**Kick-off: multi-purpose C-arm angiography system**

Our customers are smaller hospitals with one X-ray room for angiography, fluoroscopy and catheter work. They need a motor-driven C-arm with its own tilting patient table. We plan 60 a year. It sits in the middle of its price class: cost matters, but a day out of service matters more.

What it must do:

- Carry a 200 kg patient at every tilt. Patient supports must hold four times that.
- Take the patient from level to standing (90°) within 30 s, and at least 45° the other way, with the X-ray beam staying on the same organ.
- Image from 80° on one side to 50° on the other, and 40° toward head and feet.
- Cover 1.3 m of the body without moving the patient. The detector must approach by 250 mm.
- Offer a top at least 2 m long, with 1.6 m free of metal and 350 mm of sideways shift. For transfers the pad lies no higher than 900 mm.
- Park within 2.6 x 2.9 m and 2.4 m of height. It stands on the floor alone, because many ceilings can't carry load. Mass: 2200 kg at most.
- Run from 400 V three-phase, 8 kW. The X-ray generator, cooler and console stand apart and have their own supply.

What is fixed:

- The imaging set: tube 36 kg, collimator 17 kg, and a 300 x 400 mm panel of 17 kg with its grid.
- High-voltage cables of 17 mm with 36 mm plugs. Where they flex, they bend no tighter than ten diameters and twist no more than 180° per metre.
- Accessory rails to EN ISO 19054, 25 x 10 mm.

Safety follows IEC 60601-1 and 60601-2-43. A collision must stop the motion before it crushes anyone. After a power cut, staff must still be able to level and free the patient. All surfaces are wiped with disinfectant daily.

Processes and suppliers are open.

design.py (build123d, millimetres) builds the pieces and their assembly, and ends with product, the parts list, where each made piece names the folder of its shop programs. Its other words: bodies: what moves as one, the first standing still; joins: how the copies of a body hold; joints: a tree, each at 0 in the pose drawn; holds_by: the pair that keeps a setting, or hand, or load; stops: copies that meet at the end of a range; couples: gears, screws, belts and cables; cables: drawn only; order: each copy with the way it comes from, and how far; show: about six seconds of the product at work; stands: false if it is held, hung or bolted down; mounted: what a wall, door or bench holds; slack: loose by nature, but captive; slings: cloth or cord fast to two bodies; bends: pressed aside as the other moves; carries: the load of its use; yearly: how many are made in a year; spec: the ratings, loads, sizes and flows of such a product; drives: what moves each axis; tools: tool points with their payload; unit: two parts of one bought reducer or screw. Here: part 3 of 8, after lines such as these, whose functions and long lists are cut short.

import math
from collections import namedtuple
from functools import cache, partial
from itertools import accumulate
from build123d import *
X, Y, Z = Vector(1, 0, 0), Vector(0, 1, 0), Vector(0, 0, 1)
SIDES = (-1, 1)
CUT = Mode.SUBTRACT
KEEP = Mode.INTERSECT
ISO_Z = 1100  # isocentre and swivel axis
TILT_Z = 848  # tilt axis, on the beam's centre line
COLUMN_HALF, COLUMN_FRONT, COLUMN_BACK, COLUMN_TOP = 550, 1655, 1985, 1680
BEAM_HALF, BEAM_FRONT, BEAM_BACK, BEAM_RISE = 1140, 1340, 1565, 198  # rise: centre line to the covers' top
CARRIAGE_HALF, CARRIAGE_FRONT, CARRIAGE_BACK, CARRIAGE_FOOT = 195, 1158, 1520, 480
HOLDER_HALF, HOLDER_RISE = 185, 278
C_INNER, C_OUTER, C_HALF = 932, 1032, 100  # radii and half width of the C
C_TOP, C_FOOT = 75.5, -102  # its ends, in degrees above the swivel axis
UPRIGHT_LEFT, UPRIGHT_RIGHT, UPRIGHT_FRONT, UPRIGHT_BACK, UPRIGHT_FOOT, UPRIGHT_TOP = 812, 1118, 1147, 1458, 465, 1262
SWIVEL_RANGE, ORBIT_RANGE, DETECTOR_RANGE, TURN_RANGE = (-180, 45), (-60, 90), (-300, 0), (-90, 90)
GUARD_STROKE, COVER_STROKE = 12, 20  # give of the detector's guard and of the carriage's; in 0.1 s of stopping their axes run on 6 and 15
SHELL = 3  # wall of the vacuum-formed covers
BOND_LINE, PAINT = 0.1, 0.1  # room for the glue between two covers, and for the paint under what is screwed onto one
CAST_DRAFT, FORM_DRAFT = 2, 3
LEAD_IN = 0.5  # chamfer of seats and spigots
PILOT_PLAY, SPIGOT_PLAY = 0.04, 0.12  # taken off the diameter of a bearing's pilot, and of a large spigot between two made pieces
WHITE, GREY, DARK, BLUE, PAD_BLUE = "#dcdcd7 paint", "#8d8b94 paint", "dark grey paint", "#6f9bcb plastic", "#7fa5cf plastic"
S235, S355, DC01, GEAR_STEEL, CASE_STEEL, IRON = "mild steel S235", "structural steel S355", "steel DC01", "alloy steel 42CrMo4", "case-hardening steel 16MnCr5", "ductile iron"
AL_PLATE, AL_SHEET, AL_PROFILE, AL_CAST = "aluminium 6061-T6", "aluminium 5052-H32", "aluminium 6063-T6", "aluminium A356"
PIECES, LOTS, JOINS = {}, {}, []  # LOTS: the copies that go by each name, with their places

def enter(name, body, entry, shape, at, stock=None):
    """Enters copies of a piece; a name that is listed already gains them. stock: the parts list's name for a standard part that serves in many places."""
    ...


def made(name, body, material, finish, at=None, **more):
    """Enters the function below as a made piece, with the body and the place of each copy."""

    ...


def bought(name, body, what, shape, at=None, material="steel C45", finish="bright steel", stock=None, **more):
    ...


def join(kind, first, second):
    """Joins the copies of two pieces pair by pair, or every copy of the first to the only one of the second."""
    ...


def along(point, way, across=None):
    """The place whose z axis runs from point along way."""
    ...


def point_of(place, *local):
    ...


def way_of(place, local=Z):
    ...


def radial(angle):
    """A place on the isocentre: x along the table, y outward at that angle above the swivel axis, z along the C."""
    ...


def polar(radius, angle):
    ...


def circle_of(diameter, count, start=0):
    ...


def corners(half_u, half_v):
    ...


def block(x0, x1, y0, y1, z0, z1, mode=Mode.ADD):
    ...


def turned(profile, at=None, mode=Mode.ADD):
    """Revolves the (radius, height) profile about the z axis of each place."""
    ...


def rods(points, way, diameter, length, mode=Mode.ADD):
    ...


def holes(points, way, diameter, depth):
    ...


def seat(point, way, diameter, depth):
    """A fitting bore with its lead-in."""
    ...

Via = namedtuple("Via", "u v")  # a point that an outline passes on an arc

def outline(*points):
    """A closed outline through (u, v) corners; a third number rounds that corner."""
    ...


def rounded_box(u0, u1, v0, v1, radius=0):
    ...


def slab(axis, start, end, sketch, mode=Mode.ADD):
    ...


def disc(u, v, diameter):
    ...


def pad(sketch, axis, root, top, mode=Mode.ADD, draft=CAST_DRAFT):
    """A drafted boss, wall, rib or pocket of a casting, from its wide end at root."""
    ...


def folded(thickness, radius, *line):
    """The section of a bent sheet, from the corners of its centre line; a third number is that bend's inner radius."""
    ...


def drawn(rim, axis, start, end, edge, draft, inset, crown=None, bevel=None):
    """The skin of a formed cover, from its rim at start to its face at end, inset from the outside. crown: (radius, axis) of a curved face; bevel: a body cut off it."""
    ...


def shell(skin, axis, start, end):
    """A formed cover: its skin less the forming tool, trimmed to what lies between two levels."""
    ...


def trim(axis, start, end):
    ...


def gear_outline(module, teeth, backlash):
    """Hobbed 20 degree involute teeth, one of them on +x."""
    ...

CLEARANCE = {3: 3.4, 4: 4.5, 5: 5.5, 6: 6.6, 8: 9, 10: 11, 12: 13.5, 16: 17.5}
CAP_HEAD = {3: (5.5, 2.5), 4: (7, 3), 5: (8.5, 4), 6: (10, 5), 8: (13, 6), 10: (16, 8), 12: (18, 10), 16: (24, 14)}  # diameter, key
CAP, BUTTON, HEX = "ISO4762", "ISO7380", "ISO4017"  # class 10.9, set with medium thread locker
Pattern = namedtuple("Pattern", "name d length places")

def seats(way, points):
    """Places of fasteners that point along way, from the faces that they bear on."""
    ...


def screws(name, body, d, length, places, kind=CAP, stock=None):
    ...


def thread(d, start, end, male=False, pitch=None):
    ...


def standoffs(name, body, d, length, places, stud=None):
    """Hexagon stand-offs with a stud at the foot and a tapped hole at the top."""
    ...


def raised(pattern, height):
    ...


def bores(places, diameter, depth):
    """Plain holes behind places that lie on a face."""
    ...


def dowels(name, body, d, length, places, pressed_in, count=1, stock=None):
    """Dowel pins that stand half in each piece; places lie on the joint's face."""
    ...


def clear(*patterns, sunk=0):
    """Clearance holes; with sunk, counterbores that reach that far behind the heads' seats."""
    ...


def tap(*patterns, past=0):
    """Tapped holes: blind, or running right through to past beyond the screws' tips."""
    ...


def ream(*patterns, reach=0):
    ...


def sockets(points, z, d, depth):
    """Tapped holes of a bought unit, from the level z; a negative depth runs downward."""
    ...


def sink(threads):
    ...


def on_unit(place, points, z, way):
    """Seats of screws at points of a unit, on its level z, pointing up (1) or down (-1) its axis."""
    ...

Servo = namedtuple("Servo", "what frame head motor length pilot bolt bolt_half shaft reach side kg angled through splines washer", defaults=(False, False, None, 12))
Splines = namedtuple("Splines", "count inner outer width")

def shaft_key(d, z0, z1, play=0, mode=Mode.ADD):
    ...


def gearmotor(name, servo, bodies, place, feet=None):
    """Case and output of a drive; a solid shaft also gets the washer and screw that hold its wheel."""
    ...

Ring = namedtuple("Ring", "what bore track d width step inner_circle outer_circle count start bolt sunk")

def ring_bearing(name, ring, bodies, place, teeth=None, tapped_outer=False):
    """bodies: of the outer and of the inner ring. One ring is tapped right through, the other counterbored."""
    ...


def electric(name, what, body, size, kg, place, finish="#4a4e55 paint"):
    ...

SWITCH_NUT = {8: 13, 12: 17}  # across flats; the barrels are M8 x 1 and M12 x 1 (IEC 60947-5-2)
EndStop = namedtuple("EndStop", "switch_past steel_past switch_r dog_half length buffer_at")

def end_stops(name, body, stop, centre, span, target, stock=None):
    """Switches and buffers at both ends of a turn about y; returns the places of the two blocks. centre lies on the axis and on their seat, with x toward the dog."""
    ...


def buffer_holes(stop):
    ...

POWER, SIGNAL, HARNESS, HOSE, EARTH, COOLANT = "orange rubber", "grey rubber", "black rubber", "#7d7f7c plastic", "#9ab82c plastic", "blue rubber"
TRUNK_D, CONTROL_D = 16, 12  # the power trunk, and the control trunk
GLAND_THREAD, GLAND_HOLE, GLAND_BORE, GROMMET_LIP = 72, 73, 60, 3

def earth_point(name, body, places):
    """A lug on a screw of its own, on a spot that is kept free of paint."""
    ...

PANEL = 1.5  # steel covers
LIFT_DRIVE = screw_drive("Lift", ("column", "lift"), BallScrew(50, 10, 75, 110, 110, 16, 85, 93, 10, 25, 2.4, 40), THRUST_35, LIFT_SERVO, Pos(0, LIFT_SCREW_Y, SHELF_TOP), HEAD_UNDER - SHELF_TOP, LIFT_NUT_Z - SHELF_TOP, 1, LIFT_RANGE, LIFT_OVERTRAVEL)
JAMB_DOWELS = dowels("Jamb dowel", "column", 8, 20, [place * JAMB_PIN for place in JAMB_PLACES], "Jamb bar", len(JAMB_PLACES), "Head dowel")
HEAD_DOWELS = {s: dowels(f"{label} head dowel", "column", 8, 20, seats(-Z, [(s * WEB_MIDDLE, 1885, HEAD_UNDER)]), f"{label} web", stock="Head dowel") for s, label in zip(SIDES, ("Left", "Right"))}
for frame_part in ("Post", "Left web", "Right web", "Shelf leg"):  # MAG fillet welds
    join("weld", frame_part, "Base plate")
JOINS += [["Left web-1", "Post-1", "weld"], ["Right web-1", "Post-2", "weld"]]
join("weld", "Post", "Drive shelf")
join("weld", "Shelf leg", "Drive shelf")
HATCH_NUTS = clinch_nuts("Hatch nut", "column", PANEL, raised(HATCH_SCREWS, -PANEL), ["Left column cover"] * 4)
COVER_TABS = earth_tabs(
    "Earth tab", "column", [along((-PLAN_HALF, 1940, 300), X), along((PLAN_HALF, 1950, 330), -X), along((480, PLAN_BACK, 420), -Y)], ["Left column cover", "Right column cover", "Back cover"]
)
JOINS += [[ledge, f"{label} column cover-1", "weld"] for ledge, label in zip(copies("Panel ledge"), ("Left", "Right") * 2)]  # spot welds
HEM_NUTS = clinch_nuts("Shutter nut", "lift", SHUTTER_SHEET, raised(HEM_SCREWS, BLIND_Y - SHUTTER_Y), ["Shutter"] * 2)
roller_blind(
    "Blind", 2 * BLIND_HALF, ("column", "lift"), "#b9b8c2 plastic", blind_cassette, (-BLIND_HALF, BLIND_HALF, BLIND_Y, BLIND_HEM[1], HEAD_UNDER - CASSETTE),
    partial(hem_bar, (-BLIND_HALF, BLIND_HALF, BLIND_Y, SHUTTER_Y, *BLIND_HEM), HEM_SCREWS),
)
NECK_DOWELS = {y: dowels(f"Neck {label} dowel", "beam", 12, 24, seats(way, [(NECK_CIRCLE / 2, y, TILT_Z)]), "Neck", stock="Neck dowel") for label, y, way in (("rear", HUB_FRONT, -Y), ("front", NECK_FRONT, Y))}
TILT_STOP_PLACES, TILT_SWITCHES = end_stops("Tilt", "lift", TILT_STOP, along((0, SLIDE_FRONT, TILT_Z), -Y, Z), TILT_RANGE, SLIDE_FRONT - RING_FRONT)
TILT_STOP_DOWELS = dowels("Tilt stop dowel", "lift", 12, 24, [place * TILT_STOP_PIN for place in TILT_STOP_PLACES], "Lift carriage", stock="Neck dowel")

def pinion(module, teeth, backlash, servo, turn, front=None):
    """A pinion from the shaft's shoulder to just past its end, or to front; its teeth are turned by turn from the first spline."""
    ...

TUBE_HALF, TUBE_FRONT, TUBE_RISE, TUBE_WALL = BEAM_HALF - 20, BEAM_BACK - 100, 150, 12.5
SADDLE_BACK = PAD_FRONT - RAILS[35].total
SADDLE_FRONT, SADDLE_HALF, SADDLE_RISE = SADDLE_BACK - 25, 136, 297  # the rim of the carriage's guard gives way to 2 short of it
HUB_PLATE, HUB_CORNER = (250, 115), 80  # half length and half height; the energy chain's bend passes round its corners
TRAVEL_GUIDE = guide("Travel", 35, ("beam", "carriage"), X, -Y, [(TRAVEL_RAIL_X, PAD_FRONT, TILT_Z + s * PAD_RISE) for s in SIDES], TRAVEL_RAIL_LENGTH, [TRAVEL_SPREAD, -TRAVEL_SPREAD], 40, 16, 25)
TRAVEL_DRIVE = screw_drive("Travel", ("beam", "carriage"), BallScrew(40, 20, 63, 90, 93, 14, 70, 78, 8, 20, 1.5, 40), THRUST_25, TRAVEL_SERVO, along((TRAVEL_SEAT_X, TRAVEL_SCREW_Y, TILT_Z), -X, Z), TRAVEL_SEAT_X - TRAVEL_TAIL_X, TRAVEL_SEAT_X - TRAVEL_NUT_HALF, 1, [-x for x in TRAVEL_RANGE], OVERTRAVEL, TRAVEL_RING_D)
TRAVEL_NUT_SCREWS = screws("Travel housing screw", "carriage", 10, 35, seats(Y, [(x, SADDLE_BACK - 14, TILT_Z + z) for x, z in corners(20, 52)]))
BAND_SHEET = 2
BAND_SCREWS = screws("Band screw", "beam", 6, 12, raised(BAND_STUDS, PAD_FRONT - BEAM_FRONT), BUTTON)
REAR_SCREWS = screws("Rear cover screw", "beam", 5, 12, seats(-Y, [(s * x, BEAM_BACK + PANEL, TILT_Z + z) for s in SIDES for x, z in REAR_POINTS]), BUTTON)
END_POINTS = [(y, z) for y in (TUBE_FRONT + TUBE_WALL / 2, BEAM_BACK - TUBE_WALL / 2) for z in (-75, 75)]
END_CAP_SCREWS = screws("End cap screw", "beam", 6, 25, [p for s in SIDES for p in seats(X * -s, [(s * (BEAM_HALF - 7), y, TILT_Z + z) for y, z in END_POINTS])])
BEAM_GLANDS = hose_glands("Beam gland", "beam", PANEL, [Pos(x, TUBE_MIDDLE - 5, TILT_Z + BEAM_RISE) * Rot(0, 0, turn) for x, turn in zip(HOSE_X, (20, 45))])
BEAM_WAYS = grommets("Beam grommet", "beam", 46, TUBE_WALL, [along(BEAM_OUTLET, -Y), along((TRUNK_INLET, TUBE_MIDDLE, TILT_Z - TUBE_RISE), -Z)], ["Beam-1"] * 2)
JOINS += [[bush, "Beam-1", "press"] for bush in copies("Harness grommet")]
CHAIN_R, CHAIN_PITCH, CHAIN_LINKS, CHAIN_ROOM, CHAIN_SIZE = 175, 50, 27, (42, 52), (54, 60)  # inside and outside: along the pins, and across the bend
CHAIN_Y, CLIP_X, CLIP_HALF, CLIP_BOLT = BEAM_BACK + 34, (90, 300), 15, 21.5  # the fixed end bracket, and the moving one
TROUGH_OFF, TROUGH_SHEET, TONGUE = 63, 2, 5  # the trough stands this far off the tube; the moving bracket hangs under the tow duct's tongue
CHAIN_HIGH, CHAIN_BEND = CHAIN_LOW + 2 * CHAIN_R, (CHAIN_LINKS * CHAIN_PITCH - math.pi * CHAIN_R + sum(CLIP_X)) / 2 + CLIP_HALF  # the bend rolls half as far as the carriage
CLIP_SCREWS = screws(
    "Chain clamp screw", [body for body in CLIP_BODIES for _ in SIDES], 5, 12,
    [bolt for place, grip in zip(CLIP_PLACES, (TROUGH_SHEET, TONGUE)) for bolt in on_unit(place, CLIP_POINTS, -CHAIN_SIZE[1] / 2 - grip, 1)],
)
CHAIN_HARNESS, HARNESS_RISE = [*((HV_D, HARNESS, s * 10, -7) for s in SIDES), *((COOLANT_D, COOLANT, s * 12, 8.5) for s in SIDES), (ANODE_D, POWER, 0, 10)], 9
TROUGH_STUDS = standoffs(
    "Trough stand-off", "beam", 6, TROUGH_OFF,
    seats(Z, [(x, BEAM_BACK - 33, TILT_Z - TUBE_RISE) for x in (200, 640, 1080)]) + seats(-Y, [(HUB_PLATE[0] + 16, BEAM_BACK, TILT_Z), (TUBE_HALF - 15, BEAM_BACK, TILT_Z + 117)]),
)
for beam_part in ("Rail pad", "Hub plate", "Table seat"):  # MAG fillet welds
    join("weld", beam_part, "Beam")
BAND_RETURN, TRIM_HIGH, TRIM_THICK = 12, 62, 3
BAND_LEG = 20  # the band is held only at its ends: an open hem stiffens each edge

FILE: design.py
@made("Beam band", "beam", DC01, WHITE)
def make_beam_band():
    bend, inner = BAND_RETURN / 2, BAND_RETURN - BAND_SHEET
    root, tip = BEAM_RISE - bend, BEAM_RISE - bend - BAND_LEG
    hem = lambda s: [
        (0, s * root), Via(bend, s * BEAM_RISE), (BAND_RETURN, s * root), (BAND_RETURN, s * tip),
        (inner, s * tip), (inner, s * root), Via(bend, s * (BEAM_RISE - BAND_SHEET)), (BAND_SHEET, s * root),
    ]
    with BuildPart() as band:
        slab(X, -TUBE_HALF, UPRIGHT_LEFT - 1, Pos(BEAM_FRONT, TILT_Z) * outline(*hem(1), *hem(-1)[::-1]))
        clear(BAND_SCREWS)
    return band.part


def trim_section():
    """The bumper strip along the band's upper edge."""
    top = TILT_Z + BEAM_RISE - 3
    return rounded_box(BEAM_FRONT - TRIM_THICK, BEAM_FRONT, top - TRIM_HIGH, top, 1)


@made("Beam trim", "beam", "PVC", BLUE)
def make_beam_trim():
    with BuildPart() as trim:
        slab(X, -BEAM_HALF + 2, UPRIGHT_LEFT - 1, trim_section())
    return trim.part


join("glue", "Beam trim", "Beam band")
REAR_LIP, UPPER_LIP = SADDLE_BACK + 5, SADDLE_BACK + 30
CABLE_NOTCH = (115, 30, 50)  # half length, depth and height: here the lines pass from under the tube to the chain


def rear_cover(side):
    y, rise = BEAM_BACK + PANEL / 2, BEAM_RISE - PANEL / 2
    slab(X, side * 0.5, side * TUBE_HALF, folded(PANEL, 8, (UPPER_LIP, TILT_Z + rise), (y, TILT_Z + rise), (y, TILT_Z - rise), (REAR_LIP, TILT_Z - rise)))
    slab(Y, BEAM_BACK, BEAM_BACK + PANEL, rounded_box(-HUB_PLATE[0] - 4, HUB_PLATE[0] + 4, TILT_Z - HUB_PLATE[1] - 4, TILT_Z + HUB_PLATE[1] + 4, HUB_CORNER + 4), CUT)
    half, deep, high = CABLE_NOTCH
    block(-half, half, BEAM_BACK - deep, BEAM_BACK + PANEL, TILT_Z - BEAM_RISE, TILT_Z - BEAM_RISE + high, CUT)
    clear(REAR_SCREWS)


@made("Left rear cover", "beam", DC01, WHITE)
def make_left_rear_cover():
    with BuildPart() as cover:
        rear_cover(-1)
    return cover.part


@made("Right rear cover", "beam", DC01, WHITE)
def make_right_rear_cover():
    with BuildPart() as cover:
        rear_cover(1)
        bores(BEAM_GLANDS, GLAND_HOLE, PANEL)
        bores(raised(TROUGH_STUDS, TROUGH_OFF), 14, TROUGH_OFF)
    return cover.part


def slot_seal(start, end):
    with BuildPart() as lip:
        block(start, end, BEAM_FRONT + BAND_RETURN / 2, UPPER_LIP + 12, -0.75, 0.75)
    return lip.part


# Lips close the saddle's two slots. Each runs from the beam's left end to the upright; the stretch that the saddle folds aside is left out
SEAL_PLACES = [Pos(0, 0, TILT_Z + s * (BEAM_RISE + 0.75)) for s in SIDES]
for label, *ends in (("Left", -TUBE_HALF, -SADDLE_HALF - 5), ("Right", SADDLE_HALF + 5, UPRIGHT_LEFT - 1)):
    bought(f"{label} slot seal", "beam", f"sealing lip 76 x 1.5, self-adhesive, {ends[1] - ends[0]} long", partial(slot_seal, *ends), SEAL_PLACES, "rubber EPDM", "#a9a9a6 plastic")
    join("glue", f"{label} slot seal", f"{label} rear cover")


@made("Beam end cap", "beam", AL_PLATE, WHITE, [Pos(0, 0, TILT_Z) * Rot(0, turn, 0) for turn in (0, 180)])
def make_beam_end_cap():
    back = BEAM_BACK + PANEL
    with BuildPart() as cap:
        slab(X, TUBE_HALF, BEAM_HALF, outline((BEAM_FRONT, -BEAM_RISE, 4), (back, -BEAM_RISE, 12), Via(back + 14, 0), (back, BEAM_RISE, 12), (BEAM_FRONT, BEAM_RISE, 4)))
        clear(END_CAP_SCREWS._replace(places=seats(-X, [(BEAM_HALF - 7, y, z) for y, z in END_POINTS])), sunk=8)
    return cap.part


@made("End trim", "beam", "PVC", BLUE)
def make_end_trim():
    with BuildPart() as trim:
        slab(X, TUBE_HALF, BEAM_HALF - 2, trim_section())
    return trim.part


JOINS.append(["End trim-1", "Beam end cap-1", "glue"])

# ================================================================ carriage and swivel (A4)
PLATE_FRONT, PLATE_BACK, PLATE_HALF, PLATE_FOOT, PLATE_TOP = 1235, 1260, 155, 545, 1345
SWIVEL_MODULE, SWIVEL_TEETH, SWIVEL_PINION_TEETH, SWIVEL_BACKLASH = 3, 96, 20, 0.15
SWIVEL_FACE, SWIVEL_GEARHEAD = 33, 179  # both gears are case-hardened: their flanks bear 1500 MPa for long, and the rated torque with its shocks asks 1480
SWIVEL_RING = Ring("crossed roller ring 160 x 295 x 36, preloaded, with bolt holes", 160, 222, 295, 35, 1, 184, 270, 12, 15, 10, 11)
SWIVEL_PLACE = along((0, PLATE_FRONT, ISO_Z), -Y, X)
WHEEL_BACK = PLATE_FRONT - SWIVEL_RING.width - SWIVEL_RING.step
WHEEL_FRONT, SWIVEL_BORE = WHEEL_BACK - SWIVEL_FACE, 120
SWIVEL_PINION_Z = ISO_Z + SWIVEL_MODULE * (SWIVEL_TEETH + SWIVEL_PINION_TEETH) / 2
SWIVEL_SPLINES = Splines(6, 28, 34, 7)  # ISO 14 6 x 28 x 34: 36 MPa on the flanks from the C's unbalance, 85 at rated torque, 170 at the drive's peak
SWIVEL_SHOULDER, SWIVEL_SPLINED = PLATE_BACK - WHEEL_BACK + 1, 22  # the pinion stands 2 clear of the ring
SWIVEL_SERVO = Servo(
    f"servo motor 750 W 400 V with brake, encoder and {SWIVEL_GEARHEAD}:1 flat cycloidal gearhead with hardened splined shaft", 116, 70, 80, 150, 60, 8, 48, SWIVEL_SPLINES.outer,
    (SWIVEL_SHOULDER, SWIVEL_SHOULDER + SWIVEL_SPLINED), None, 9, through=True, splines=SWIVEL_SPLINES, washer=1,
)
PINION_FRONT, PINION_RECESS = PLATE_BACK - WHEEL_FRONT, 36  # the pinion ends flush with the wheel, and its end washer lies in a recess
SWIVEL_MOTOR_PLACE = along((0, PLATE_BACK, SWIVEL_PINION_Z), -Y, X)
SPACER_X, SPACER_RISE = 105, ISO_Z - TILT_Z
ring_bearing("Swivel", SWIVEL_RING, ("carriage", "holder"), SWIVEL_PLACE)
gearmotor("Swivel", SWIVEL_SERVO, ("carriage", "swivel pinion"), SWIVEL_MOTOR_PLACE)
SWIVEL_RING_SCREWS = screws("Swivel ring screw", "carriage", 10, 40, on_unit(SWIVEL_PLACE, circle_of(SWIVEL_RING.outer_circle, 12, 15), SWIVEL_RING.width - SWIVEL_RING.sunk, -1))
SWIVEL_MOTOR_SCREWS = screws("Swivel motor screw", "carriage", 8, 90, on_unit(SWIVEL_MOTOR_PLACE, corners(SWIVEL_SERVO.bolt_half, SWIVEL_SERVO.bolt_half), -SWIVEL_SERVO.head, 1))
SPACER_SCREWS = screws("Spacer screw", "carriage", 12, 130, seats(Y, [(s * SPACER_X, PLATE_FRONT + 13, TILT_Z + t * SPACER_RISE + u * 20) for s in SIDES for t in SIDES for u in SIDES]))
SPACER_PLACES = [Pos(s * SPACER_X, PLATE_BACK, TILT_Z + t * SPACER_RISE) for s in SIDES for t in SIDES]
SPACER_PINS = [along((0, 0, 0), -Y), along((0, SADDLE_FRONT - PLATE_BACK, 0), Y)]
SPACER_DOWELS = dowels("Spacer dowel", "carriage", 8, 24, [place * pin for pin in SPACER_PINS for place in SPACER_PLACES], "Carriage spacer", len(SPACER_PLACES))
SAFETY_MODULE = "two-channel safety module, 24 V: eight monitored inputs, each set to open the stop loop or to bar one direction, four fused outputs, safe fieldbus"
CARRIAGE_UNITS = [
    electric("Swivel amplifier", "servo amplifier 560 V DC, 3 A, 9 A peak, with brake output, safe torque off, safe direction and safely limited speed", "carriage", (150, 70, 55), 1.2, along((-100, PLATE_BACK, 760), Y, Z)),
    electric("Orbit amplifier", "servo amplifier 560 V DC, 3 A, 9 A peak, with brake output, safe torque off, safe direction and safely limited speed", "carriage", (150, 70, 55), 1.2, along((100, PLATE_BACK, 760), Y, Z)),
    electric("Carriage safety module", SAFETY_MODULE, "carriage", (80, 60, 45), 0.3, along((0, PLATE_BACK, 790), Y, Z), "yellow plastic"),
]
WRAP_HALF, WRAP_SHEET, CARRIAGE_TOP = 157.5, 2, ISO_Z + HOLDER_RISE
NOTCH_FRONT, NOTCH_RISE = BEAM_FRONT - TRIM_THICK - 4, BEAM_RISE + 6
POST_LEVELS, EAR_LEVELS, EAR_HALF = {-1: (620, 1000, 1300), 1: (620, 1300)}, [TILT_Z + s * SPACER_RISE for s in SIDES], 18  # the saddle has two ears toward the upright
CARRIAGE_POSTS, CARRIAGE_GAP = {s: seats(X * -s, [(s * PLATE_HALF, (PLATE_FRONT + PLATE_BACK) / 2, z) for z in POST_LEVELS[s]]) for s in SIDES}, CARRIAGE_HALF - SHELL - PLATE_HALF
EAR_POSTS = seats(-X, [(PLATE_HALF, (SADDLE_FRONT + SADDLE_BACK) / 2, z) for z in EAR_LEVELS])
CARRIAGE_STUDS = standoffs("Carriage stand-off", "carriage", 5, CARRIAGE_GAP, CARRIAGE_POSTS[-1])
# The cover that faces the upright is a collision guard: it rides on four sprung plungers, two in the plate and two in the saddle's ears, trips after 1, and slides on inside the wraps.
# Within 300 of the upright, the room for a head, the carriage runs at 50 mm/s, and within 120 at 15
BARREL_D, BARREL_STUD, BARREL_HIGH, PLUNGER_D, PLUNGER_HEAD, PLUNGER_FOOT, COVER_INSET = 12, 20, CARRIAGE_GAP - COVER_STROKE - 1, 8, (9, 4), 9, WRAP_SHEET + 1.5


def guard_barrel():
    with BuildPart() as barrel:
        with BuildSketch():
            RegularPolygon(SWITCH_NUT[BARREL_D] / 2, 6, major_radius=False)
        extrude(amount=BARREL_HIGH)
        rods([(0, 0, 0)], -Z, BARREL_D, BARREL_STUD)
        holes([(0, 0, 0)], Z, PLUNGER_D + 0.1, BARREL_HIGH)
        holes([(0, 0, PLUNGER_FOOT - COVER_STROKE)], Z, PLUNGER_HEAD[0] + 0.1, COVER_STROKE + PLUNGER_HEAD[1])
    return barrel.part


def guard_plunger():
    with BuildPart() as plunger:
        rods([(0, 0, PLUNGER_FOOT)], Z, PLUNGER_D, CARRIAGE_GAP - PLUNGER_FOOT)
        rods([(0, 0, PLUNGER_FOOT)], Z, *PLUNGER_HEAD)
        sink(PLUNGER_SOCKET)
    return plunger.part


GUARD_MOUNT = f"sprung plunger switch M{BARREL_D} as a cover mount, M5 socket, two channels, 24 V: trips at 15 N and 1 mm, overtravel to {COVER_STROKE} at 35 N"
PLUNGER_SOCKET = sockets([(0, 0)], CARRIAGE_GAP, 5, -14)
GUARD_SENSORS = Pattern("Carriage guard sensor", BARREL_D, BARREL_STUD, CARRIAGE_POSTS[1] + EAR_POSTS)
bought(GUARD_SENSORS.name, "carriage", GUARD_MOUNT, guard_barrel, GUARD_SENSORS.places, finish="zinc steel", threads=[thread(BARREL_D, (0, 0, 0), (0, 0, -BARREL_STUD), male=True)])
bought("Carriage guard plunger", "carriage guard", GUARD_MOUNT, guard_plunger, GUARD_SENSORS.places, threads=PLUNGER_SOCKET)
CARRIAGE_SCREWS = screws(
    "Carriage cover screw", ["carriage"] * 3 + ["carriage guard"] * 4, 5, 12, [p for studs in (CARRIAGE_STUDS, GUARD_SENSORS) for p in raised(studs, CARRIAGE_HALF - PLATE_HALF)], BUTTON
)
UPPER_WRAP_STUDS = standoffs("Upper wrap stand-off", "carriage", 5, CARRIAGE_TOP - WRAP_SHEET - PLATE_TOP, seats(-Z, [(s * 110, (PLATE_FRONT + PLATE_BACK) / 2, PLATE_TOP) for s in SIDES]))
UPPER_WRAP_SCREWS = screws("Upper wrap screw", "carriage", 5, 12, raised(UPPER_WRAP_STUDS, CARRIAGE_TOP - PLATE_TOP), BUTTON)
LOWER_WRAP_STUDS = standoffs("Lower wrap stand-off", "carriage", 5, TILT_Z - SADDLE_RISE - CARRIAGE_FOOT - WRAP_SHEET, seats(Z, [(s * 125, (SADDLE_FRONT + SADDLE_BACK) / 2, TILT_Z - SADDLE_RISE) for s in SIDES]))
LOWER_WRAP_SCREWS = screws("Lower wrap screw", "carriage", 5, 12, raised(LOWER_WRAP_STUDS, TILT_Z - SADDLE_RISE - CARRIAGE_FOOT), BUTTON)
# More stand-offs hold each wrap's free leg clear of holder and guard; the rear three also carry the tow duct
FRONT_WRAP_X, FRONT_WRAP_Z, REAR_WRAP_X, REAR_WRAP_Z = 120, ISO_Z - 140, (-50, 85), TILT_Z + SADDLE_RISE - 7.5
FRONT_WRAP_STUDS = standoffs("Front wrap stand-off", "carriage", 5, PLATE_FRONT - CARRIAGE_FRONT - WRAP_SHEET, seats(Y, [(s * FRONT_WRAP_X, PLATE_FRONT, FRONT_WRAP_Z) for s in SIDES]))
FRONT_WRAP_SCREWS = screws("Front wrap screw", "carriage", 5, 12, raised(FRONT_WRAP_STUDS, PLATE_FRONT - CARRIAGE_FRONT), BUTTON)
REAR_WRAP_POINTS = [*((x, SADDLE_BACK, REAR_WRAP_Z) for x in REAR_WRAP_X), (REAR_WRAP_X[1], SADDLE_BACK, ISO_Z + 5)]
DUCT_D, DUCT_BORE, DUCT_FLANGE, DUCT_HEAD = 58, 54, 8, 20  # a high-voltage plug passes beside the first cable
REAR_WRAP_STUDS = standoffs("Rear wrap stand-off", "carriage", 6, CARRIAGE_BACK - WRAP_SHEET - SADDLE_BACK, seats(-Y, REAR_WRAP_POINTS))
REAR_WRAP_SCREWS = screws("Rear wrap screw", "carriage", 6, 20, raised(REAR_WRAP_STUDS, CARRIAGE_BACK + DUCT_FLANGE - SADDLE_BACK), BUTTON)
CARRIAGE_EARTH = earth_point("Carriage earth", "carriage", [along((0, PLATE_BACK, 600), Y, Z)])
# The swivel's dog is let into the wheel's rim, amid the teeth that the pinion never reaches
SWIVEL_MIDDLE = sum(SWIVEL_RANGE) / 2
SWIVEL_STOP, SWIVEL_STOP_R, SWIVEL_STOP_HIGH = EndStop(1, 5, 159, 22.5, 120, (160, 50)), (148, 173), 65
DOG_PLACE, DOG_R, DOG_Z, DOG_CORNER = SWIVEL_PLACE * Rot(0, 0, SWIVEL_MIDDLE - 90), (124, 168), (37.5, 62.5), 6.5
DOG_BOLTS = seats(-X, [(DOG_R[0] + 16, s * 10, sum(DOG_Z) / 2) for s in SIDES])
DOG_SCREWS = screws("Swivel dog screw", "holder", 8, 30, [DOG_PLACE * bolt for bolt in DOG_BOLTS])
SWIVEL_STOP_PLACES, SWIVEL_SWITCHES = end_stops("Swivel", "carriage", SWIVEL_STOP, DOG_PLACE, SWIVEL_RANGE, DOG_Z[0], "Travel switch")
SWIVEL_STOP_BOLTS, SWIVEL_STOP_PIN = seats(-Z, [(sum(SWIVEL_STOP_R) / 2, s * 13, 40) for s in SIDES]), Pos(sum(SWIVEL_STOP_R) / 2, 45, 0)
SWIVEL_STOP_SCREWS = screws("Swivel stop screw", "carriage", 10, 60, [place * bolt for place in SWIVEL_STOP_PLACES for bolt in SWIVEL_STOP_BOLTS])
SWIVEL_STOP_DOWELS = dowels("Swivel stop dowel", "carriage", 8, 24, [place * SWIVEL_STOP_PIN for place in SWIVEL_STOP_PLACES], "Swivel plate", stock="Spacer dowel")

# Every line that crosses the swivel is gripped in the holder's bore, and next on the carriage after a torsion zone of 700 or more.
# The harness's zone runs back along the axis, and loose through the tow duct to the chain's moving bracket.
# Control trunk, orbit motor cable and earth lead have theirs in a coil beside the swivel motor, which ends in a grip on the plate
GRIP_Y, GRIP_LENGTH, GRIP_EAR, TOW_BEND = 1158, 20, 3, 190  # the back of the holder's grip; the radius of the zone's bends
TOW_WAY = [(CLIP_X[1] + CLIP_HALF, CHAIN_Y, CHAIN_HIGH), (CLIP_X[1] - 42, CHAIN_Y, CHAIN_HIGH), (-90, CHAIN_Y, ISO_Z + 12), (0, GRIP_Y + 40, ISO_Z)]
COIL_R, COIL_PITCH, COIL_LANES = 115, 100, [(CONTROL_D, SIGNAL, 9), (8, POWER, -3), (4, EARTH, -11)]  # diameter, finish, and place along x
COIL_GRIP_PLACE, COIL_GRIP_HIGH, COIL_GRIP_BOLT = along((112, PLATE_BACK, ISO_Z + COIL_R - GRIP_LENGTH / 2), Y, X), 26, 26
COIL_GRIP_POINTS = [(s * COIL_GRIP_BOLT, 0) for s in SIDES]
COIL_GRIP_SCREWS = screws("Carriage grip screw", "carriage", 5, 12, on_unit(COIL_GRIP_PLACE, COIL_GRIP_POINTS, GRIP_EAR, -1), stock="Chain clamp screw")


def coil_grip():
    with BuildPart() as grip:
        block(7 - COIL_GRIP_BOLT, COIL_GRIP_BOLT - 7, -GRIP_LENGTH / 2, GRIP_LENGTH / 2, 0, COIL_GRIP_HIGH)
        block(-COIL_GRIP_BOLT - 6, COIL_GRIP_BOLT + 6, -GRIP_LENGTH / 2, GRIP_LENGTH / 2, 0, GRIP_EAR)
        holes([(x, y, 0) for x, y in COIL_GRIP_POINTS], Z, CLEARANCE[5], GRIP_EAR)
        for d, _, x in COIL_LANES:
            holes([(x, -GRIP_LENGTH / 2, COIL_GRIP_HIGH / 2)], Y, d, GRIP_LENGTH)
    return grip.part


bought("Carriage cord grip", "carriage", "split cord grip with screw feet, and slit rubber inserts for 12, 8 and 4", coil_grip, COIL_GRIP_PLACE, "PA6-GF30", "black plastic")


@made("Saddle", "carriage", S355, DARK)
def make_saddle():
    with BuildPart() as saddle:
        slab(Y, SADDLE_FRONT, SADDLE_BACK, rounded_box(-SADDLE_HALF, SADDLE_HALF, TILT_Z - SADDLE_RISE, TILT_Z + SADDLE_RISE, 5))
        for z in EAR_LEVELS:
            slab(Y, SADDLE_FRONT, SADDLE_BACK, rounded_box(SPACER_X, PLATE_HALF, z - EAR_HALF, z + EAR_HALF, 5))
        for s in SIDES:  # the lines to the swivel pass the upper window
            slab(Y, SADDLE_FRONT, SADDLE_BACK, rounded_box(-72, 72, *sorted(TILT_Z + s * z for z in (TUBE_RISE + 2, SADDLE_RISE - 15)), 8), CUT)
        ream(SPACER_DOWELS, reach=30)
        clear(TRAVEL_GUIDE.block_screws, TRAVEL_NUT_SCREWS, sunk=12)
        tap(SPACER_SCREWS, REAR_WRAP_STUDS, past=16)
        tap(LOWER_WRAP_STUDS, GUARD_SENSORS)
    return saddle.part


@made("Carriage spacer", "carriage", S355, DARK, SPACER_PLACES)
def make_carriage_spacer():
    with BuildPart() as spacer:
        block(-25, 25, 0, SADDLE_FRONT - PLATE_BACK, -40, 40)
        holes([(0, 0, u * 20) for u in SIDES], Y, CLEARANCE[12], SADDLE_FRONT - PLATE_BACK)
        ream(SPACER_DOWELS._replace(places=SPACER_PINS))
    return spacer.part


@made("Swivel plate", "carriage", S355, DARK)
def make_swivel_plate():
    with BuildPart() as plate:
        slab(Y, PLATE_FRONT, PLATE_BACK, rounded_box(-PLATE_HALF, PLATE_HALF, PLATE_FOOT, PLATE_TOP, 5))
        holes([(0, PLATE_FRONT, ISO_Z)], Y, SWIVEL_BORE, 25)
        seat(SWIVEL_MOTOR_PLACE.position, -Y, SWIVEL_SERVO.pilot, 25)
        clear(SPACER_SCREWS, sunk=14)
        ream(SPACER_DOWELS, SWIVEL_STOP_DOWELS, reach=30)
        tap(SWIVEL_RING_SCREWS, SWIVEL_MOTOR_SCREWS, *CARRIAGE_UNITS, CARRIAGE_EARTH, FRONT_WRAP_STUDS, SWIVEL_STOP_SCREWS, SWIVEL_SWITCHES, COIL_GRIP_SCREWS, past=20)
        tap(CARRIAGE_STUDS, GUARD_SENSORS, UPPER_WRAP_STUDS)
    return plate.part


@made("Swivel stop", "carriage", S355, "blackened steel", SWIVEL_STOP_PLACES)
def make_swivel_stop():
    with BuildPart() as stop:
        block(*SWIVEL_STOP_R, -SWIVEL_STOP.length / 2, SWIVEL_STOP.length / 2, 0, SWIVEL_STOP_HIGH)
        buffer_holes(SWIVEL_STOP)
        clear(SWIVEL_STOP_SCREWS._replace(places=SWIVEL_STOP_BOLTS), sunk=30)
        ream(SWIVEL_STOP_DOWELS._replace(places=[SWIVEL_STOP_PIN]))
    return stop.part


def dog_outline(play=0):
    """Without play, the dog's notch in the wheel."""
    (root, tip), half, corner = DOG_R, SWIVEL_STOP.dog_half - play / 2, DOG_CORNER + LEAD_IN * bool(play)
    return outline((root, -half, corner), (tip, -half), (tip, half), (root, half, corner))


@made("Swivel dog", "holder", S355, "blackened steel", DOG_PLACE)
def make_swivel_dog():
    with BuildPart() as dog:
        slab(Z, *DOG_Z, dog_outline(SPIGOT_PLAY))
        clear(DOG_SCREWS._replace(places=DOG_BOLTS), sunk=30)
    return dog.part


SWIVEL_PINION_TURN = (180 / SWIVEL_PINION_TEETH - 90) % (360 / SWIVEL_PINION_TEETH)


@made("Swivel pinion", "swivel pinion", CASE_STEEL, "blackened steel", SWIVEL_MOTOR_PLACE)
def make_swivel_pinion():
    with BuildPart() as wheel:
        pinion(SWIVEL_MODULE, SWIVEL_PINION_TEETH, SWIVEL_BACKLASH, SWIVEL_SERVO, SWIVEL_PINION_TURN, PINION_FRONT)
        seat((0, 0, PINION_FRONT), -Z, PINION_RECESS, PINION_FRONT - SWIVEL_SERVO.reach[1] - 1)
    return wheel.part


WHEEL_POINTS, SPIGOT = circle_of(SWIVEL_RING.inner_circle, 12, 15), 3
WHEEL_PLACE = DOG_PLACE * Pos(0, 0, PLATE_FRONT - WHEEL_BACK)
WHEEL_SCREWS = screws("Swivel wheel screw", "holder", 10, 60, seats(Y, [(x, WHEEL_FRONT, ISO_Z + z) for x, z in WHEEL_POINTS[::6]]))  # their heads clock the holder


@made("Swivel wheel", "holder", CASE_STEEL, "blackened steel", WHEEL_PLACE)
def make_swivel_wheel():
    own = WHEEL_PLACE.inverse()
    with BuildPart() as wheel:
        slab(Z, 0, WHEEL_BACK - WHEEL_FRONT, gear_outline(SWIVEL_MODULE, SWIVEL_TEETH, SWIVEL_BACKLASH))
        pilot = (SWIVEL_RING.bore - PILOT_PLAY) / 2
        turned([(0, 0), (pilot, 0), (pilot, LEAD_IN - SPIGOT), (pilot - LEAD_IN, -SPIGOT), (0, -SPIGOT)])
        holes([(0, 0, -SPIGOT)], Z, SWIVEL_BORE, WHEEL_BACK - WHEEL_FRONT + SPIGOT)
        holes([point_of(own, x, WHEEL_BACK, ISO_Z + z) for x, z in WHEEL_POINTS], Z, CLEARANCE[10], WHEEL_BACK - WHEEL_FRONT)
        slab(Z, 0, SWIVEL_FACE, dog_outline(), CUT)
        tap(DOG_SCREWS._replace(places=[own * place for place in DOG_SCREWS.places]))
    return wheel.part

CHIN, HEEL, SHOULDER = (1275, 600), 70, 80  # the carriage's lower front bevel, and its two rear corners


def carriage_skin(side, inset):
    low, high = TILT_Z - NOTCH_RISE, TILT_Z + NOTCH_RISE
    step = COVER_INSET * (side > 0)
    front, back, foot, top = CARRIAGE_FRONT + step, CARRIAGE_BACK - step, CARRIAGE_FOOT + step, CARRIAGE_TOP - step
    rim = outline(
        (front, top, 17), (front, CHIN[1] + step, 30), (CHIN[0] + step, foot, 30), (back, foot, HEEL), (back, low, 17),
        (NOTCH_FRONT, low, 3), (NOTCH_FRONT, high, 3), (back, high, 17), (back, top, SHOULDER),
    )
    return drawn(rim, X, side * (WRAP_HALF + 0.5), side * CARRIAGE_HALF, 14, FORM_DRAFT, inset)


def carriage_cover(side):
    shell(partial(carriage_skin, side), X, side * (WRAP_HALF + 0.5), side * 300)
    clear(CARRIAGE_SCREWS)


@made("Left carriage cover", "carriage", "ABS", WHITE)
def make_left_carriage_cover():
    with BuildPart() as cover:
        carriage_cover(-1)
    return cover.part


@made("Right carriage cover", "carriage guard", "ABS", WHITE)
def make_right_carriage_cover():
    with BuildPart() as cover:
        carriage_cover(1)
    return cover.part


BOSS_D = 214
DUCT_WINDOW = (-45, 29, ISO_Z - 38, ISO_Z + 22, 26)  # in the upper wrap


def duct_run(d):
    """A round bar along the harness's way, from the chain's bracket into the carriage."""
    way = Wire(FilletPolyline((CLIP_X[1] - CLIP_HALF, CHAIN_Y, CHAIN_HIGH), *TOW_WAY[1:], radius=TOW_BEND).edges())
    return Solid.sweep(Face(Wire.make_circle(d / 2, Plane(way @ 0, z_dir=way % 0))), way)


@made("Tow duct", "carriage", "PA12", WHITE)
def make_tow_duct():
    """Leads the lines from the chain over the beam's rear edge into the carriage, and tows the chain."""
    tube, bore, mouth, top = duct_run(DUCT_D), duct_run(DUCT_BORE), CLIP_X[1] - CLIP_HALF, CHAIN_HIGH + CHAIN_SIZE[1] / 2
    side = DUCT_D / 2 + 0.5
    with BuildPart() as duct:
        add(tube)
        trim(Y, CARRIAGE_BACK, COLUMN_FRONT)
        slab(Y, CARRIAGE_BACK, CARRIAGE_BACK + DUCT_FLANGE, rounded_box(REAR_WRAP_X[0] - 10, REAR_WRAP_X[1] + 10, TILT_Z + NOTCH_RISE, REAR_WRAP_Z + 10, 10))
        slab(X, mouth - DUCT_HEAD, mouth, rounded_box(CHAIN_Y - side, CHAIN_Y + side, top - CHAIN_SIZE[1], top + TONGUE, 3))
        slab(X, mouth, CLIP_X[1] + CLIP_HALF, outline((CHAIN_Y - side, top), (CHAIN_Y + side, top), (CHAIN_Y + side, top + TONGUE, 3), (CHAIN_Y - side, top + TONGUE, 3)))
        add(bore, mode=CUT)
        clear(REAR_WRAP_SCREWS, CLIP_SCREWS)
    return duct.part


@made("Upper wrap", "carriage", AL_SHEET, WHITE)
def make_upper_wrap():
    front, back, top = CARRIAGE_FRONT + 1, CARRIAGE_BACK - 1, CARRIAGE_TOP - 1
    with BuildPart() as wrap:
        slab(X, -WRAP_HALF, WRAP_HALF, folded(WRAP_SHEET, 16, (front, ISO_Z + 0.5), (front, top), (back, top, SHOULDER - WRAP_SHEET), (back, TILT_Z + NOTCH_RISE)))
        holes([(0, CARRIAGE_FRONT, ISO_Z)], Y, BOSS_D + 8, WRAP_SHEET)
        slab(Y, CARRIAGE_BACK - WRAP_SHEET, CARRIAGE_BACK, rounded_box(*DUCT_WINDOW), CUT)
        clear(UPPER_WRAP_SCREWS, REAR_WRAP_SCREWS)
    return wrap.part


@made("Lower wrap", "carriage", AL_SHEET, WHITE)
def make_lower_wrap():
    front, back, foot = CARRIAGE_FRONT + 1, CARRIAGE_BACK - 1, CARRIAGE_FOOT + 1
    with BuildPart() as wrap:
        slab(X, -WRAP_HALF, WRAP_HALF, folded(WRAP_SHEET, 28, (front, ISO_Z - 0.5), (front, CHIN[1]), (CHIN[0], foot), (back, foot, HEEL - WRAP_SHEET), (back, TILT_Z - NOTCH_RISE)))
        holes([(0, CARRIAGE_FRONT, ISO_Z)], Y, BOSS_D + 8, WRAP_SHEET)
        clear(LOWER_WRAP_SCREWS, FRONT_WRAP_SCREWS)
    return wrap.part


# ================================================================ holder and orbit (A5)
HOLDER_FRONT, HOLDER_BACK, HOLDER_PLATE_HALF, HOLDER_GATE, HOLDER_BORE = 1127, 1145, 162, 165, 100
WALL_TIPS = (1028, 1010)  # the lower end wall clears the tube's cap, the upper one keeps fingers from the idlers
HOLDER_GAP, HOLDER_BEVEL, HOLDER_COVER_BACK = 108, 135, 1152  # the two covers leave this half width to the C
C_MIDDLE, C_FLANGE, C_WEB = (C_INNER + C_OUTER) / 2, 14.5, 85
WIRE_D, GROOVE_R, BOND_LINE = 10, 5.15, 0.05  # as in a wire race bearing, each wire lies in a square bed and bears on its floor and its wall
WIRE_X, WIRE_OFF = C_WEB + BOND_LINE + WIRE_D / 2, (C_OUTER - C_INNER - WIRE_D) / 2 - C_FLANGE - BOND_LINE
ROLLER_D, ROLLER_GROOVE, ROLLER_WIDTH, ROLLER_ANGLE = 30, 1, 14, 8
ROLLER_SPREAD = 17.5  # each carrier has two pairs of rollers, this far from its middle
ROLLER_SAG = C_MIDDLE - math.sqrt(C_MIDDLE**2 - ROLLER_SPREAD**2)
CARRIER_X, CARRIER_R, CARRIER_HALF = (102, 160), (940, 1085), 30  # the foot lies behind the key's way to the outer studs
SOLE_INNER, SOLE_HALF, SOLE_THICK = 107, 54, 20  # the foot of a roller carrier
CARRIER_PLACES = [radial(s * ROLLER_ANGLE) * Rot(0, turn, 0) for turn in (0, 180) for s in SIDES]
BELT, BELT_X, BELT_HALF, PULLEY_TEETH, PULLEY_D, IDLER_D, PULLEY_ANGLE = 2.7, 12, 25.5, 60, 94, 50, 8
BELT_PITCH, BELT_WIDTH, BELT_TOOTH = 5, 25, 1.2  # two belts side by side, teeth toward the C; each alone holds its 630 N of unbalance
BELT_LANES = [s * (BELT_HALF - BELT_WIDTH / 2) for s in SIDES]
CLAMP_PLATE, CLAMP_SQUEEZE, CLAMP_RAMP = 1.8, 0.2, 0.8  # under the teeth's tips; on the belts' backs; degrees over which a belt rises to its clamp
CLAMPS = [(C_FOOT + 3.5, 65), (C_TOP - 1.1, 35)]  # angle and length: 13 and 7 teeth
PULLEY_R, IDLER_R = C_OUTER + BELT + PULLEY_D / 2 + 0.5, C_OUTER + BELT + IDLER_D / 2 + 1  # the idlers clear the rolled back of the C
IDLER_GAP = PULLEY_D / 2 + BELT + IDLER_D / 2 + 0.1
IDLER_SPREAD = math.degrees(math.acos((PULLEY_R**2 + IDLER_R**2 - IDLER_GAP**2) / (2 * PULLEY_R * IDLER_R)))
PULLEY_AT, IDLERS_AT = polar(PULLEY_R, PULLEY_ANGLE), [polar(IDLER_R, PULLEY_ANGLE + s * IDLER_SPREAD) for s in SIDES]
ORBIT_SERVO = Servo("servo motor 750 W 400 V with brake, encoder and 40:1 right-angle gearhead", 80, 74, 80, 150, 50, 6, 0, 20, (6, 57), 12, 7)
ORBIT_MOTOR_PLACE = along((BELT_X - BELT_HALF - 6.5, *PULLEY_AT), X, -Z)
ORBIT_PAD, IDLER_X = PULLEY_AT[0] + ORBIT_SERVO.side + ORBIT_SERVO.frame / 2, (42, 62)
ORBIT_FEET = tuple((x, ORBIT_SERVO.side - ORBIT_SERVO.frame / 2, z) for x in (-28, 28) for z in (-12, -62))

gearmotor("Orbit", ORBIT_SERVO, ("holder", "orbit pulley"), ORBIT_MOTOR_PLACE, ORBIT_FEET)
ORBIT_MOTOR_SCREWS = screws("Orbit motor screw", "holder", 6, 90, seats(Y, [point_of(ORBIT_MOTOR_PLACE, *foot) for foot in ORBIT_FEET]))
HOLDER_SCREWS = screws("Holder screw", "holder", 10, 80, seats(Y, [(x, HOLDER_BACK - 2, ISO_Z + z) for k, (x, z) in enumerate(WHEEL_POINTS) if k % 6]))
IDLER_SCREWS = screws("Idler bracket screw", "holder", 8, 70, seats(Y, [(sum(IDLER_X) / 2, ORBIT_PAD - 56, z) for z in (1220, 1280)]))
CARRIER_BOLTS = seats(Y, [(x, CARRIER_R[1] - SOLE_THICK, s * (SOLE_HALF - 11)) for x in (118, 149) for s in SIDES])
CARRIER_STUD = along((CARRIER_X[1], 1018, 0), X)
CARRIER_SCREWS = screws("Roller carrier screw", "holder", 10, 35, [place * bolt for place in CARRIER_PLACES for bolt in CARRIER_BOLTS])
HOLDER_STUDS = standoffs("Holder stand-off", "holder", 5, HOLDER_HALF - SHELL - CARRIER_X[1], [place * CARRIER_STUD for place in CARRIER_PLACES])
HOLDER_COVER_SCREWS = screws("Holder cover screw", "holder", 5, 12, raised(HOLDER_STUDS, HOLDER_HALF - CARRIER_X[1]), BUTTON)
HOLDER_EARTH = earth_point("Holder earth", "holder", [along((20, HOLDER_FRONT, ISO_Z - 150), -Y, Z)])
TOOLING_HOLES = [(s * 65, HOLDER_FRONT, ISO_Z - drop) for s in SIDES for drop in (125, 215)]  # hold the casting on the mill
# The harness's holes in the grip are turned, so that it lies straight with the swivel at the middle of its range
GRIP_ASIDE, COIL_START, GRIP_BOLT = (-X).rotate(Axis.Y, -SWIVEL_MIDDLE), Vector(12, GRIP_Y, ISO_Z - 25), HOLDER_BORE / 2 + 12
GRIP_SCREWS = screws("Holder grip screw", "holder", 5, 12, seats(Y, [(0, HOLDER_FRONT - GRIP_EAR, ISO_Z + s * GRIP_BOLT) for s in SIDES]), stock="Chain clamp screw")


def in_grip(u, v):
    return GRIP_ASIDE * u + GRIP_ASIDE.cross(Y) * v


def bore_grip():
    face, middle = HOLDER_FRONT - GRIP_EAR, Vector(0, GRIP_Y, ISO_Z)
    with BuildPart() as grip:
        rods([(0, HOLDER_FRONT, ISO_Z)], Y, HOLDER_BORE - 3, GRIP_Y - HOLDER_FRONT)
        slab(Y, face, HOLDER_FRONT, rounded_box(-10, 10, ISO_Z - GRIP_BOLT - 8, ISO_Z + GRIP_BOLT + 8, 5))
        holes([(0, face, ISO_Z)], Y, HOLDER_BORE - 11, GRIP_Y - GRIP_LENGTH - face)
        for d, _, u, v in CHAIN_HARNESS:
            holes([middle + in_grip(u, v)], -Y, d, GRIP_LENGTH)
        for d, _, x in COIL_LANES:
            holes([COIL_START + X * x], -Y, d, GRIP_LENGTH)
        clear(GRIP_SCREWS)
    return grip.part


bought("Holder cord grip", "holder", f"split cord grip for a hole of {HOLDER_BORE}, with screw ears, and slit rubber inserts for 2 x 17, 2 x 12, 2 x 9, 8 and 4", bore_grip, None, "PA6-GF30", "black plastic")


def holder_casting(stock=0):
    wide, middle, shoulder, top = HOLDER_PLATE_HALF, HOLDER_GAP - 1, HOLDER_RISE - 25, HOLDER_RISE - 1
    quarter = [(wide, shoulder, 12), (middle, shoulder, 5), (middle, top, 3)]
    half = [*quarter, *[(-x, z, r) for x, z, r in quarter[::-1]]]
    with BuildPart() as casting:
        pad(outline(*[(x, ISO_Z + z, r) for x, z, r in half], *[(-x, ISO_Z - z, r) for x, z, r in half]), Y, HOLDER_BACK, HOLDER_FRONT)
        for s, tip in zip(SIDES, WALL_TIPS):  # the end walls are cast level, to stand on the mill
            pad(rounded_box(1 - middle, middle - 1, ISO_Z + s * (top - 18), ISO_Z + s * (top - 1), 5), Y, HOLDER_FRONT, min(WALL_TIPS) if stock else tip)
            pad(rounded_box(s * (wide - 19), s * (wide - 3), ISO_Z - 160, ISO_Z + 160, 3), Y, HOLDER_FRONT, 1090)  # rib from post to post
            for t in SIDES:
                level = polar(CARRIER_R[1], t * ROLLER_ANGLE)[1]
                with BuildPart():  # post of a roller carrier
                    pad(rounded_box(s * (CARRIER_X[0] - 4), s * (wide - 1), level - SOLE_HALF - 4, level + SOLE_HALF + 4, 6), Y, HOLDER_FRONT, 1025)
                    add(radial(t * ROLLER_ANGLE) * Solid.make_box(400, 200, 200, Plane((-200, CARRIER_R[1] - stock, -100))), mode=KEEP)
        pad(rounded_box(-96, -17, PULLEY_AT[1] - 43, PULLEY_AT[1] + 43, 5), Y, HOLDER_FRONT, ORBIT_PAD - stock)
        pad(rounded_box(IDLER_X[0] - 3, IDLER_X[1] + 3, 1203, 1337, 5), Y, HOLDER_FRONT, ORBIT_PAD - stock)
        pad(disc(0, ISO_Z, BOSS_D), Y, HOLDER_BACK, WHEEL_FRONT + (SPIGOT + stock) * bool(stock))
        pad(rounded_box(wide - 20, HOLDER_GATE + 2, ISO_Z - 35, ISO_Z + 35, 3), Y, HOLDER_BACK, HOLDER_FRONT)  # takes the gate
        bore = HOLDER_BORE / 2
        if not stock:
            trim(X, -wide - 1, HOLDER_GATE)
            rods([(0, WHEEL_FRONT, ISO_Z)], Y, SWIVEL_BORE - SPIGOT_PLAY, SPIGOT)
        turned([(0, -40), (bore + 1.4, -40), (bore, 0), (bore + 1.4, 40), (0, 40)], along((0, HOLDER_BACK, ISO_Z), Y), CUT)
    return casting.part


@made("Holder", "holder", IRON, WHITE)
def make_holder():
    with BuildPart() as holder:
        add(holder_casting())
        clear(HOLDER_SCREWS, sunk=25)
        holes([place.position for place in WHEEL_SCREWS.places], -Y, CAP_HEAD[10][0] + 2, 12)
        holes(TOOLING_HOLES, Y, CLEARANCE[6], HOLDER_BACK - HOLDER_FRONT)
        tap(CARRIER_SCREWS, GRIP_SCREWS)
        tap(ORBIT_MOTOR_SCREWS, IDLER_SCREWS, HOLDER_EARTH, past=15)
    return holder.part


def roller_seat(side, station=0):
    """Where a track roller bears on its carrier: it meets the inner (-1) or outer (1) race wire at 45 degrees."""
    toward, axis = Vector(1, -side, 0).normalized(), Vector(1, side, 0).normalized()
    centre = Vector(WIRE_X, C_MIDDLE + side * WIRE_OFF - ROLLER_SAG, station * ROLLER_SPREAD) + toward * ((WIRE_D + ROLLER_D) / 2 + 0.02)
    return along(centre + axis * (ROLLER_WIDTH / 2 + 1), -axis)


STUD_D, STUD_LENGTH, STUD_SOCKET = 12, 15, 6
PLAIN_STUD, STUD_WAIST, STUD_PLAY = 20, (7, 14, 10), 0.02  # a track roller's stud; its waist: from, to, diameter
ROLLER_STUD = [thread(STUD_D, (0, 0, 0), (0, 0, -STUD_LENGTH), male=True)]


def stud_roller(d, width, neck, groove=0):
    """An idler screws in by its face; a grooved track roller has a plain stud with a waist, and its socket in the stud's end."""
    r, top, stud, (start, end, waist) = d / 2 + groove, neck + width, (STUD_D - STUD_PLAY) / 2, STUD_WAIST
    plain = [(0, -PLAIN_STUD), (stud - LEAD_IN, -PLAIN_STUD), (stud, LEAD_IN - PLAIN_STUD), (stud, -end), (waist / 2, -end), (waist / 2, -start), (stud, -start), (stud, 0)]
    threaded = [(0, -STUD_LENGTH), (STUD_D / 2, -STUD_LENGTH), (STUD_D / 2, 0)]
    with BuildPart() as roller:
        turned([*(plain if groove else threaded), (10, 0), (10, neck), (r - 0.5, neck), (r, neck + 0.5), (r, top - 0.5), (r - 0.5, top), (0, top)])
        with BuildSketch(Plane.XY.offset(STUD_SOCKET - PLAIN_STUD if groove else top)):
            RegularPolygon(STUD_SOCKET / 2, 6, major_radius=False)
        extrude(amount=-STUD_SOCKET, mode=CUT)
        if groove:
            with Locations((0, 0, neck + width / 2)):
                Torus(d / 2 + GROOVE_R, GROOVE_R, mode=CUT)
    return roller.part


def set_screw(d, length):
    with BuildPart() as screw:
        turned([(0, -length), (0.4 * d, -length), (d / 2, 0.1 * d - length), (d / 2, 0), (0, 0)])
        with BuildSketch():
            RegularPolygon(d / 4, 6, major_radius=False)
        extrude(amount=-d / 2, mode=CUT)
    return screw.part


ROLLER_SEATS = [roller_seat(s, t) for s in SIDES for t in SIDES]
# The worst roller bears 4 kN. With the right holder cover off, a long key turns each eccentric through its bore from behind until the roller bears.
# A set screw in the carrier's end then locks the stud at its waist: it holds 25 N m, and the load asks 3.
for label, what, places in (("Eccentric roller", "an eccentric of 0.75", CARRIER_PLACES[:2]), ("Roller", "no eccentric", CARRIER_PLACES[2:])):
    bought(
        label, "holder", f"track roller 32 x 14, grooved for 10 shaft, sealed full-complement needles, static rating 17 kN, plain {STUD_D} stud for set-screw mounting, with end socket and {what}",
        partial(stud_roller, ROLLER_D, ROLLER_WIDTH, 1, ROLLER_GROOVE), [place * spot for place in places for spot in ROLLER_SEATS], "bearing steel 100Cr6", "ground steel",
    )
LOCK_D, LOCK_LENGTH = 6, 8
LOCK_SEATS = [along(point_of(roller_seat(s, t), 0, 0, -sum(STUD_WAIST[:2]) / 2) + Z * t * (STUD_WAIST[2] / 2 + LOCK_LENGTH), Z * t) for s in SIDES for t in SIDES]
enter("Roller lock screw", "holder", {"bought": f"ISO4026 M{LOCK_D}x{LOCK_LENGTH}"}, partial(set_screw, LOCK_D, LOCK_LENGTH), [place * spot for place in CARRIER_PLACES for spot in LOCK_SEATS])


def carrier_outline():
    (inner, outer), (low, high), spot = CARRIER_X, CARRIER_R, roller_seat(1).position
    middle = C_MIDDLE - ROLLER_SAG
    apex, high = spot.X + spot.Y - middle, high - SOLE_THICK
    return outline((inner, low), (outer - 39, low), (outer, low + 39), (outer, high), (inner, high), (inner, middle + apex - inner), (apex, middle, 9), (inner, middle - apex + inner))


@made("Roller carrier", "holder", S355, DARK, CARRIER_PLACES)
def make_roller_carrier():
    with BuildPart() as carrier:
        slab(Z, -CARRIER_HALF, CARRIER_HALF, carrier_outline())
        for place in ROLLER_SEATS:
            seat(place.position, -way_of(place), STUD_D, 100)
        bores(LOCK_SEATS, LOCK_D, LOCK_LENGTH + STUD_WAIST[2] / 2)
        tap(HOLDER_STUDS._replace(places=[CARRIER_STUD]))
    return carrier.part


@made("Carrier foot", "holder", S355, DARK, CARRIER_PLACES)
def make_carrier_foot():
    with BuildPart() as foot:
        block(SOLE_INNER, CARRIER_X[1], CARRIER_R[1] - SOLE_THICK, CARRIER_R[1], -SOLE_HALF, SOLE_HALF)
        clear(CARRIER_SCREWS._replace(places=CARRIER_BOLTS))
    return foot.part


join("weld", "Roller carrier", "Carrier foot")  # TIG fillet welds


def orbit_pulley():
    shoulder, face = ORBIT_SERVO.reach[0], ORBIT_SERVO.reach[1] + 1
    with BuildPart() as pulley:
        rods([(0, 0, shoulder)], Z, PULLEY_D, face - shoulder)
        seat((0, 0, shoulder), Z, ORBIT_SERVO.shaft, face - shoulder)
        shaft_key(ORBIT_SERVO.shaft, shoulder, face, 0.2, CUT)
    return pulley.part


def ridges(length, half, mode):
    """The ridges of a clamp plate, which fill the gaps between a belt's teeth."""
    for k in range(round(length / BELT_PITCH)):
        z, top = (k + 0.5) * BELT_PITCH - length / 2, CLAMP_PLATE + BELT_TOOTH
        slab(X, -half, half, outline((CLAMP_PLATE, z - 1.25), (top, z - 0.7), (top, z + 0.7), (CLAMP_PLATE, z + 1.25)), mode)
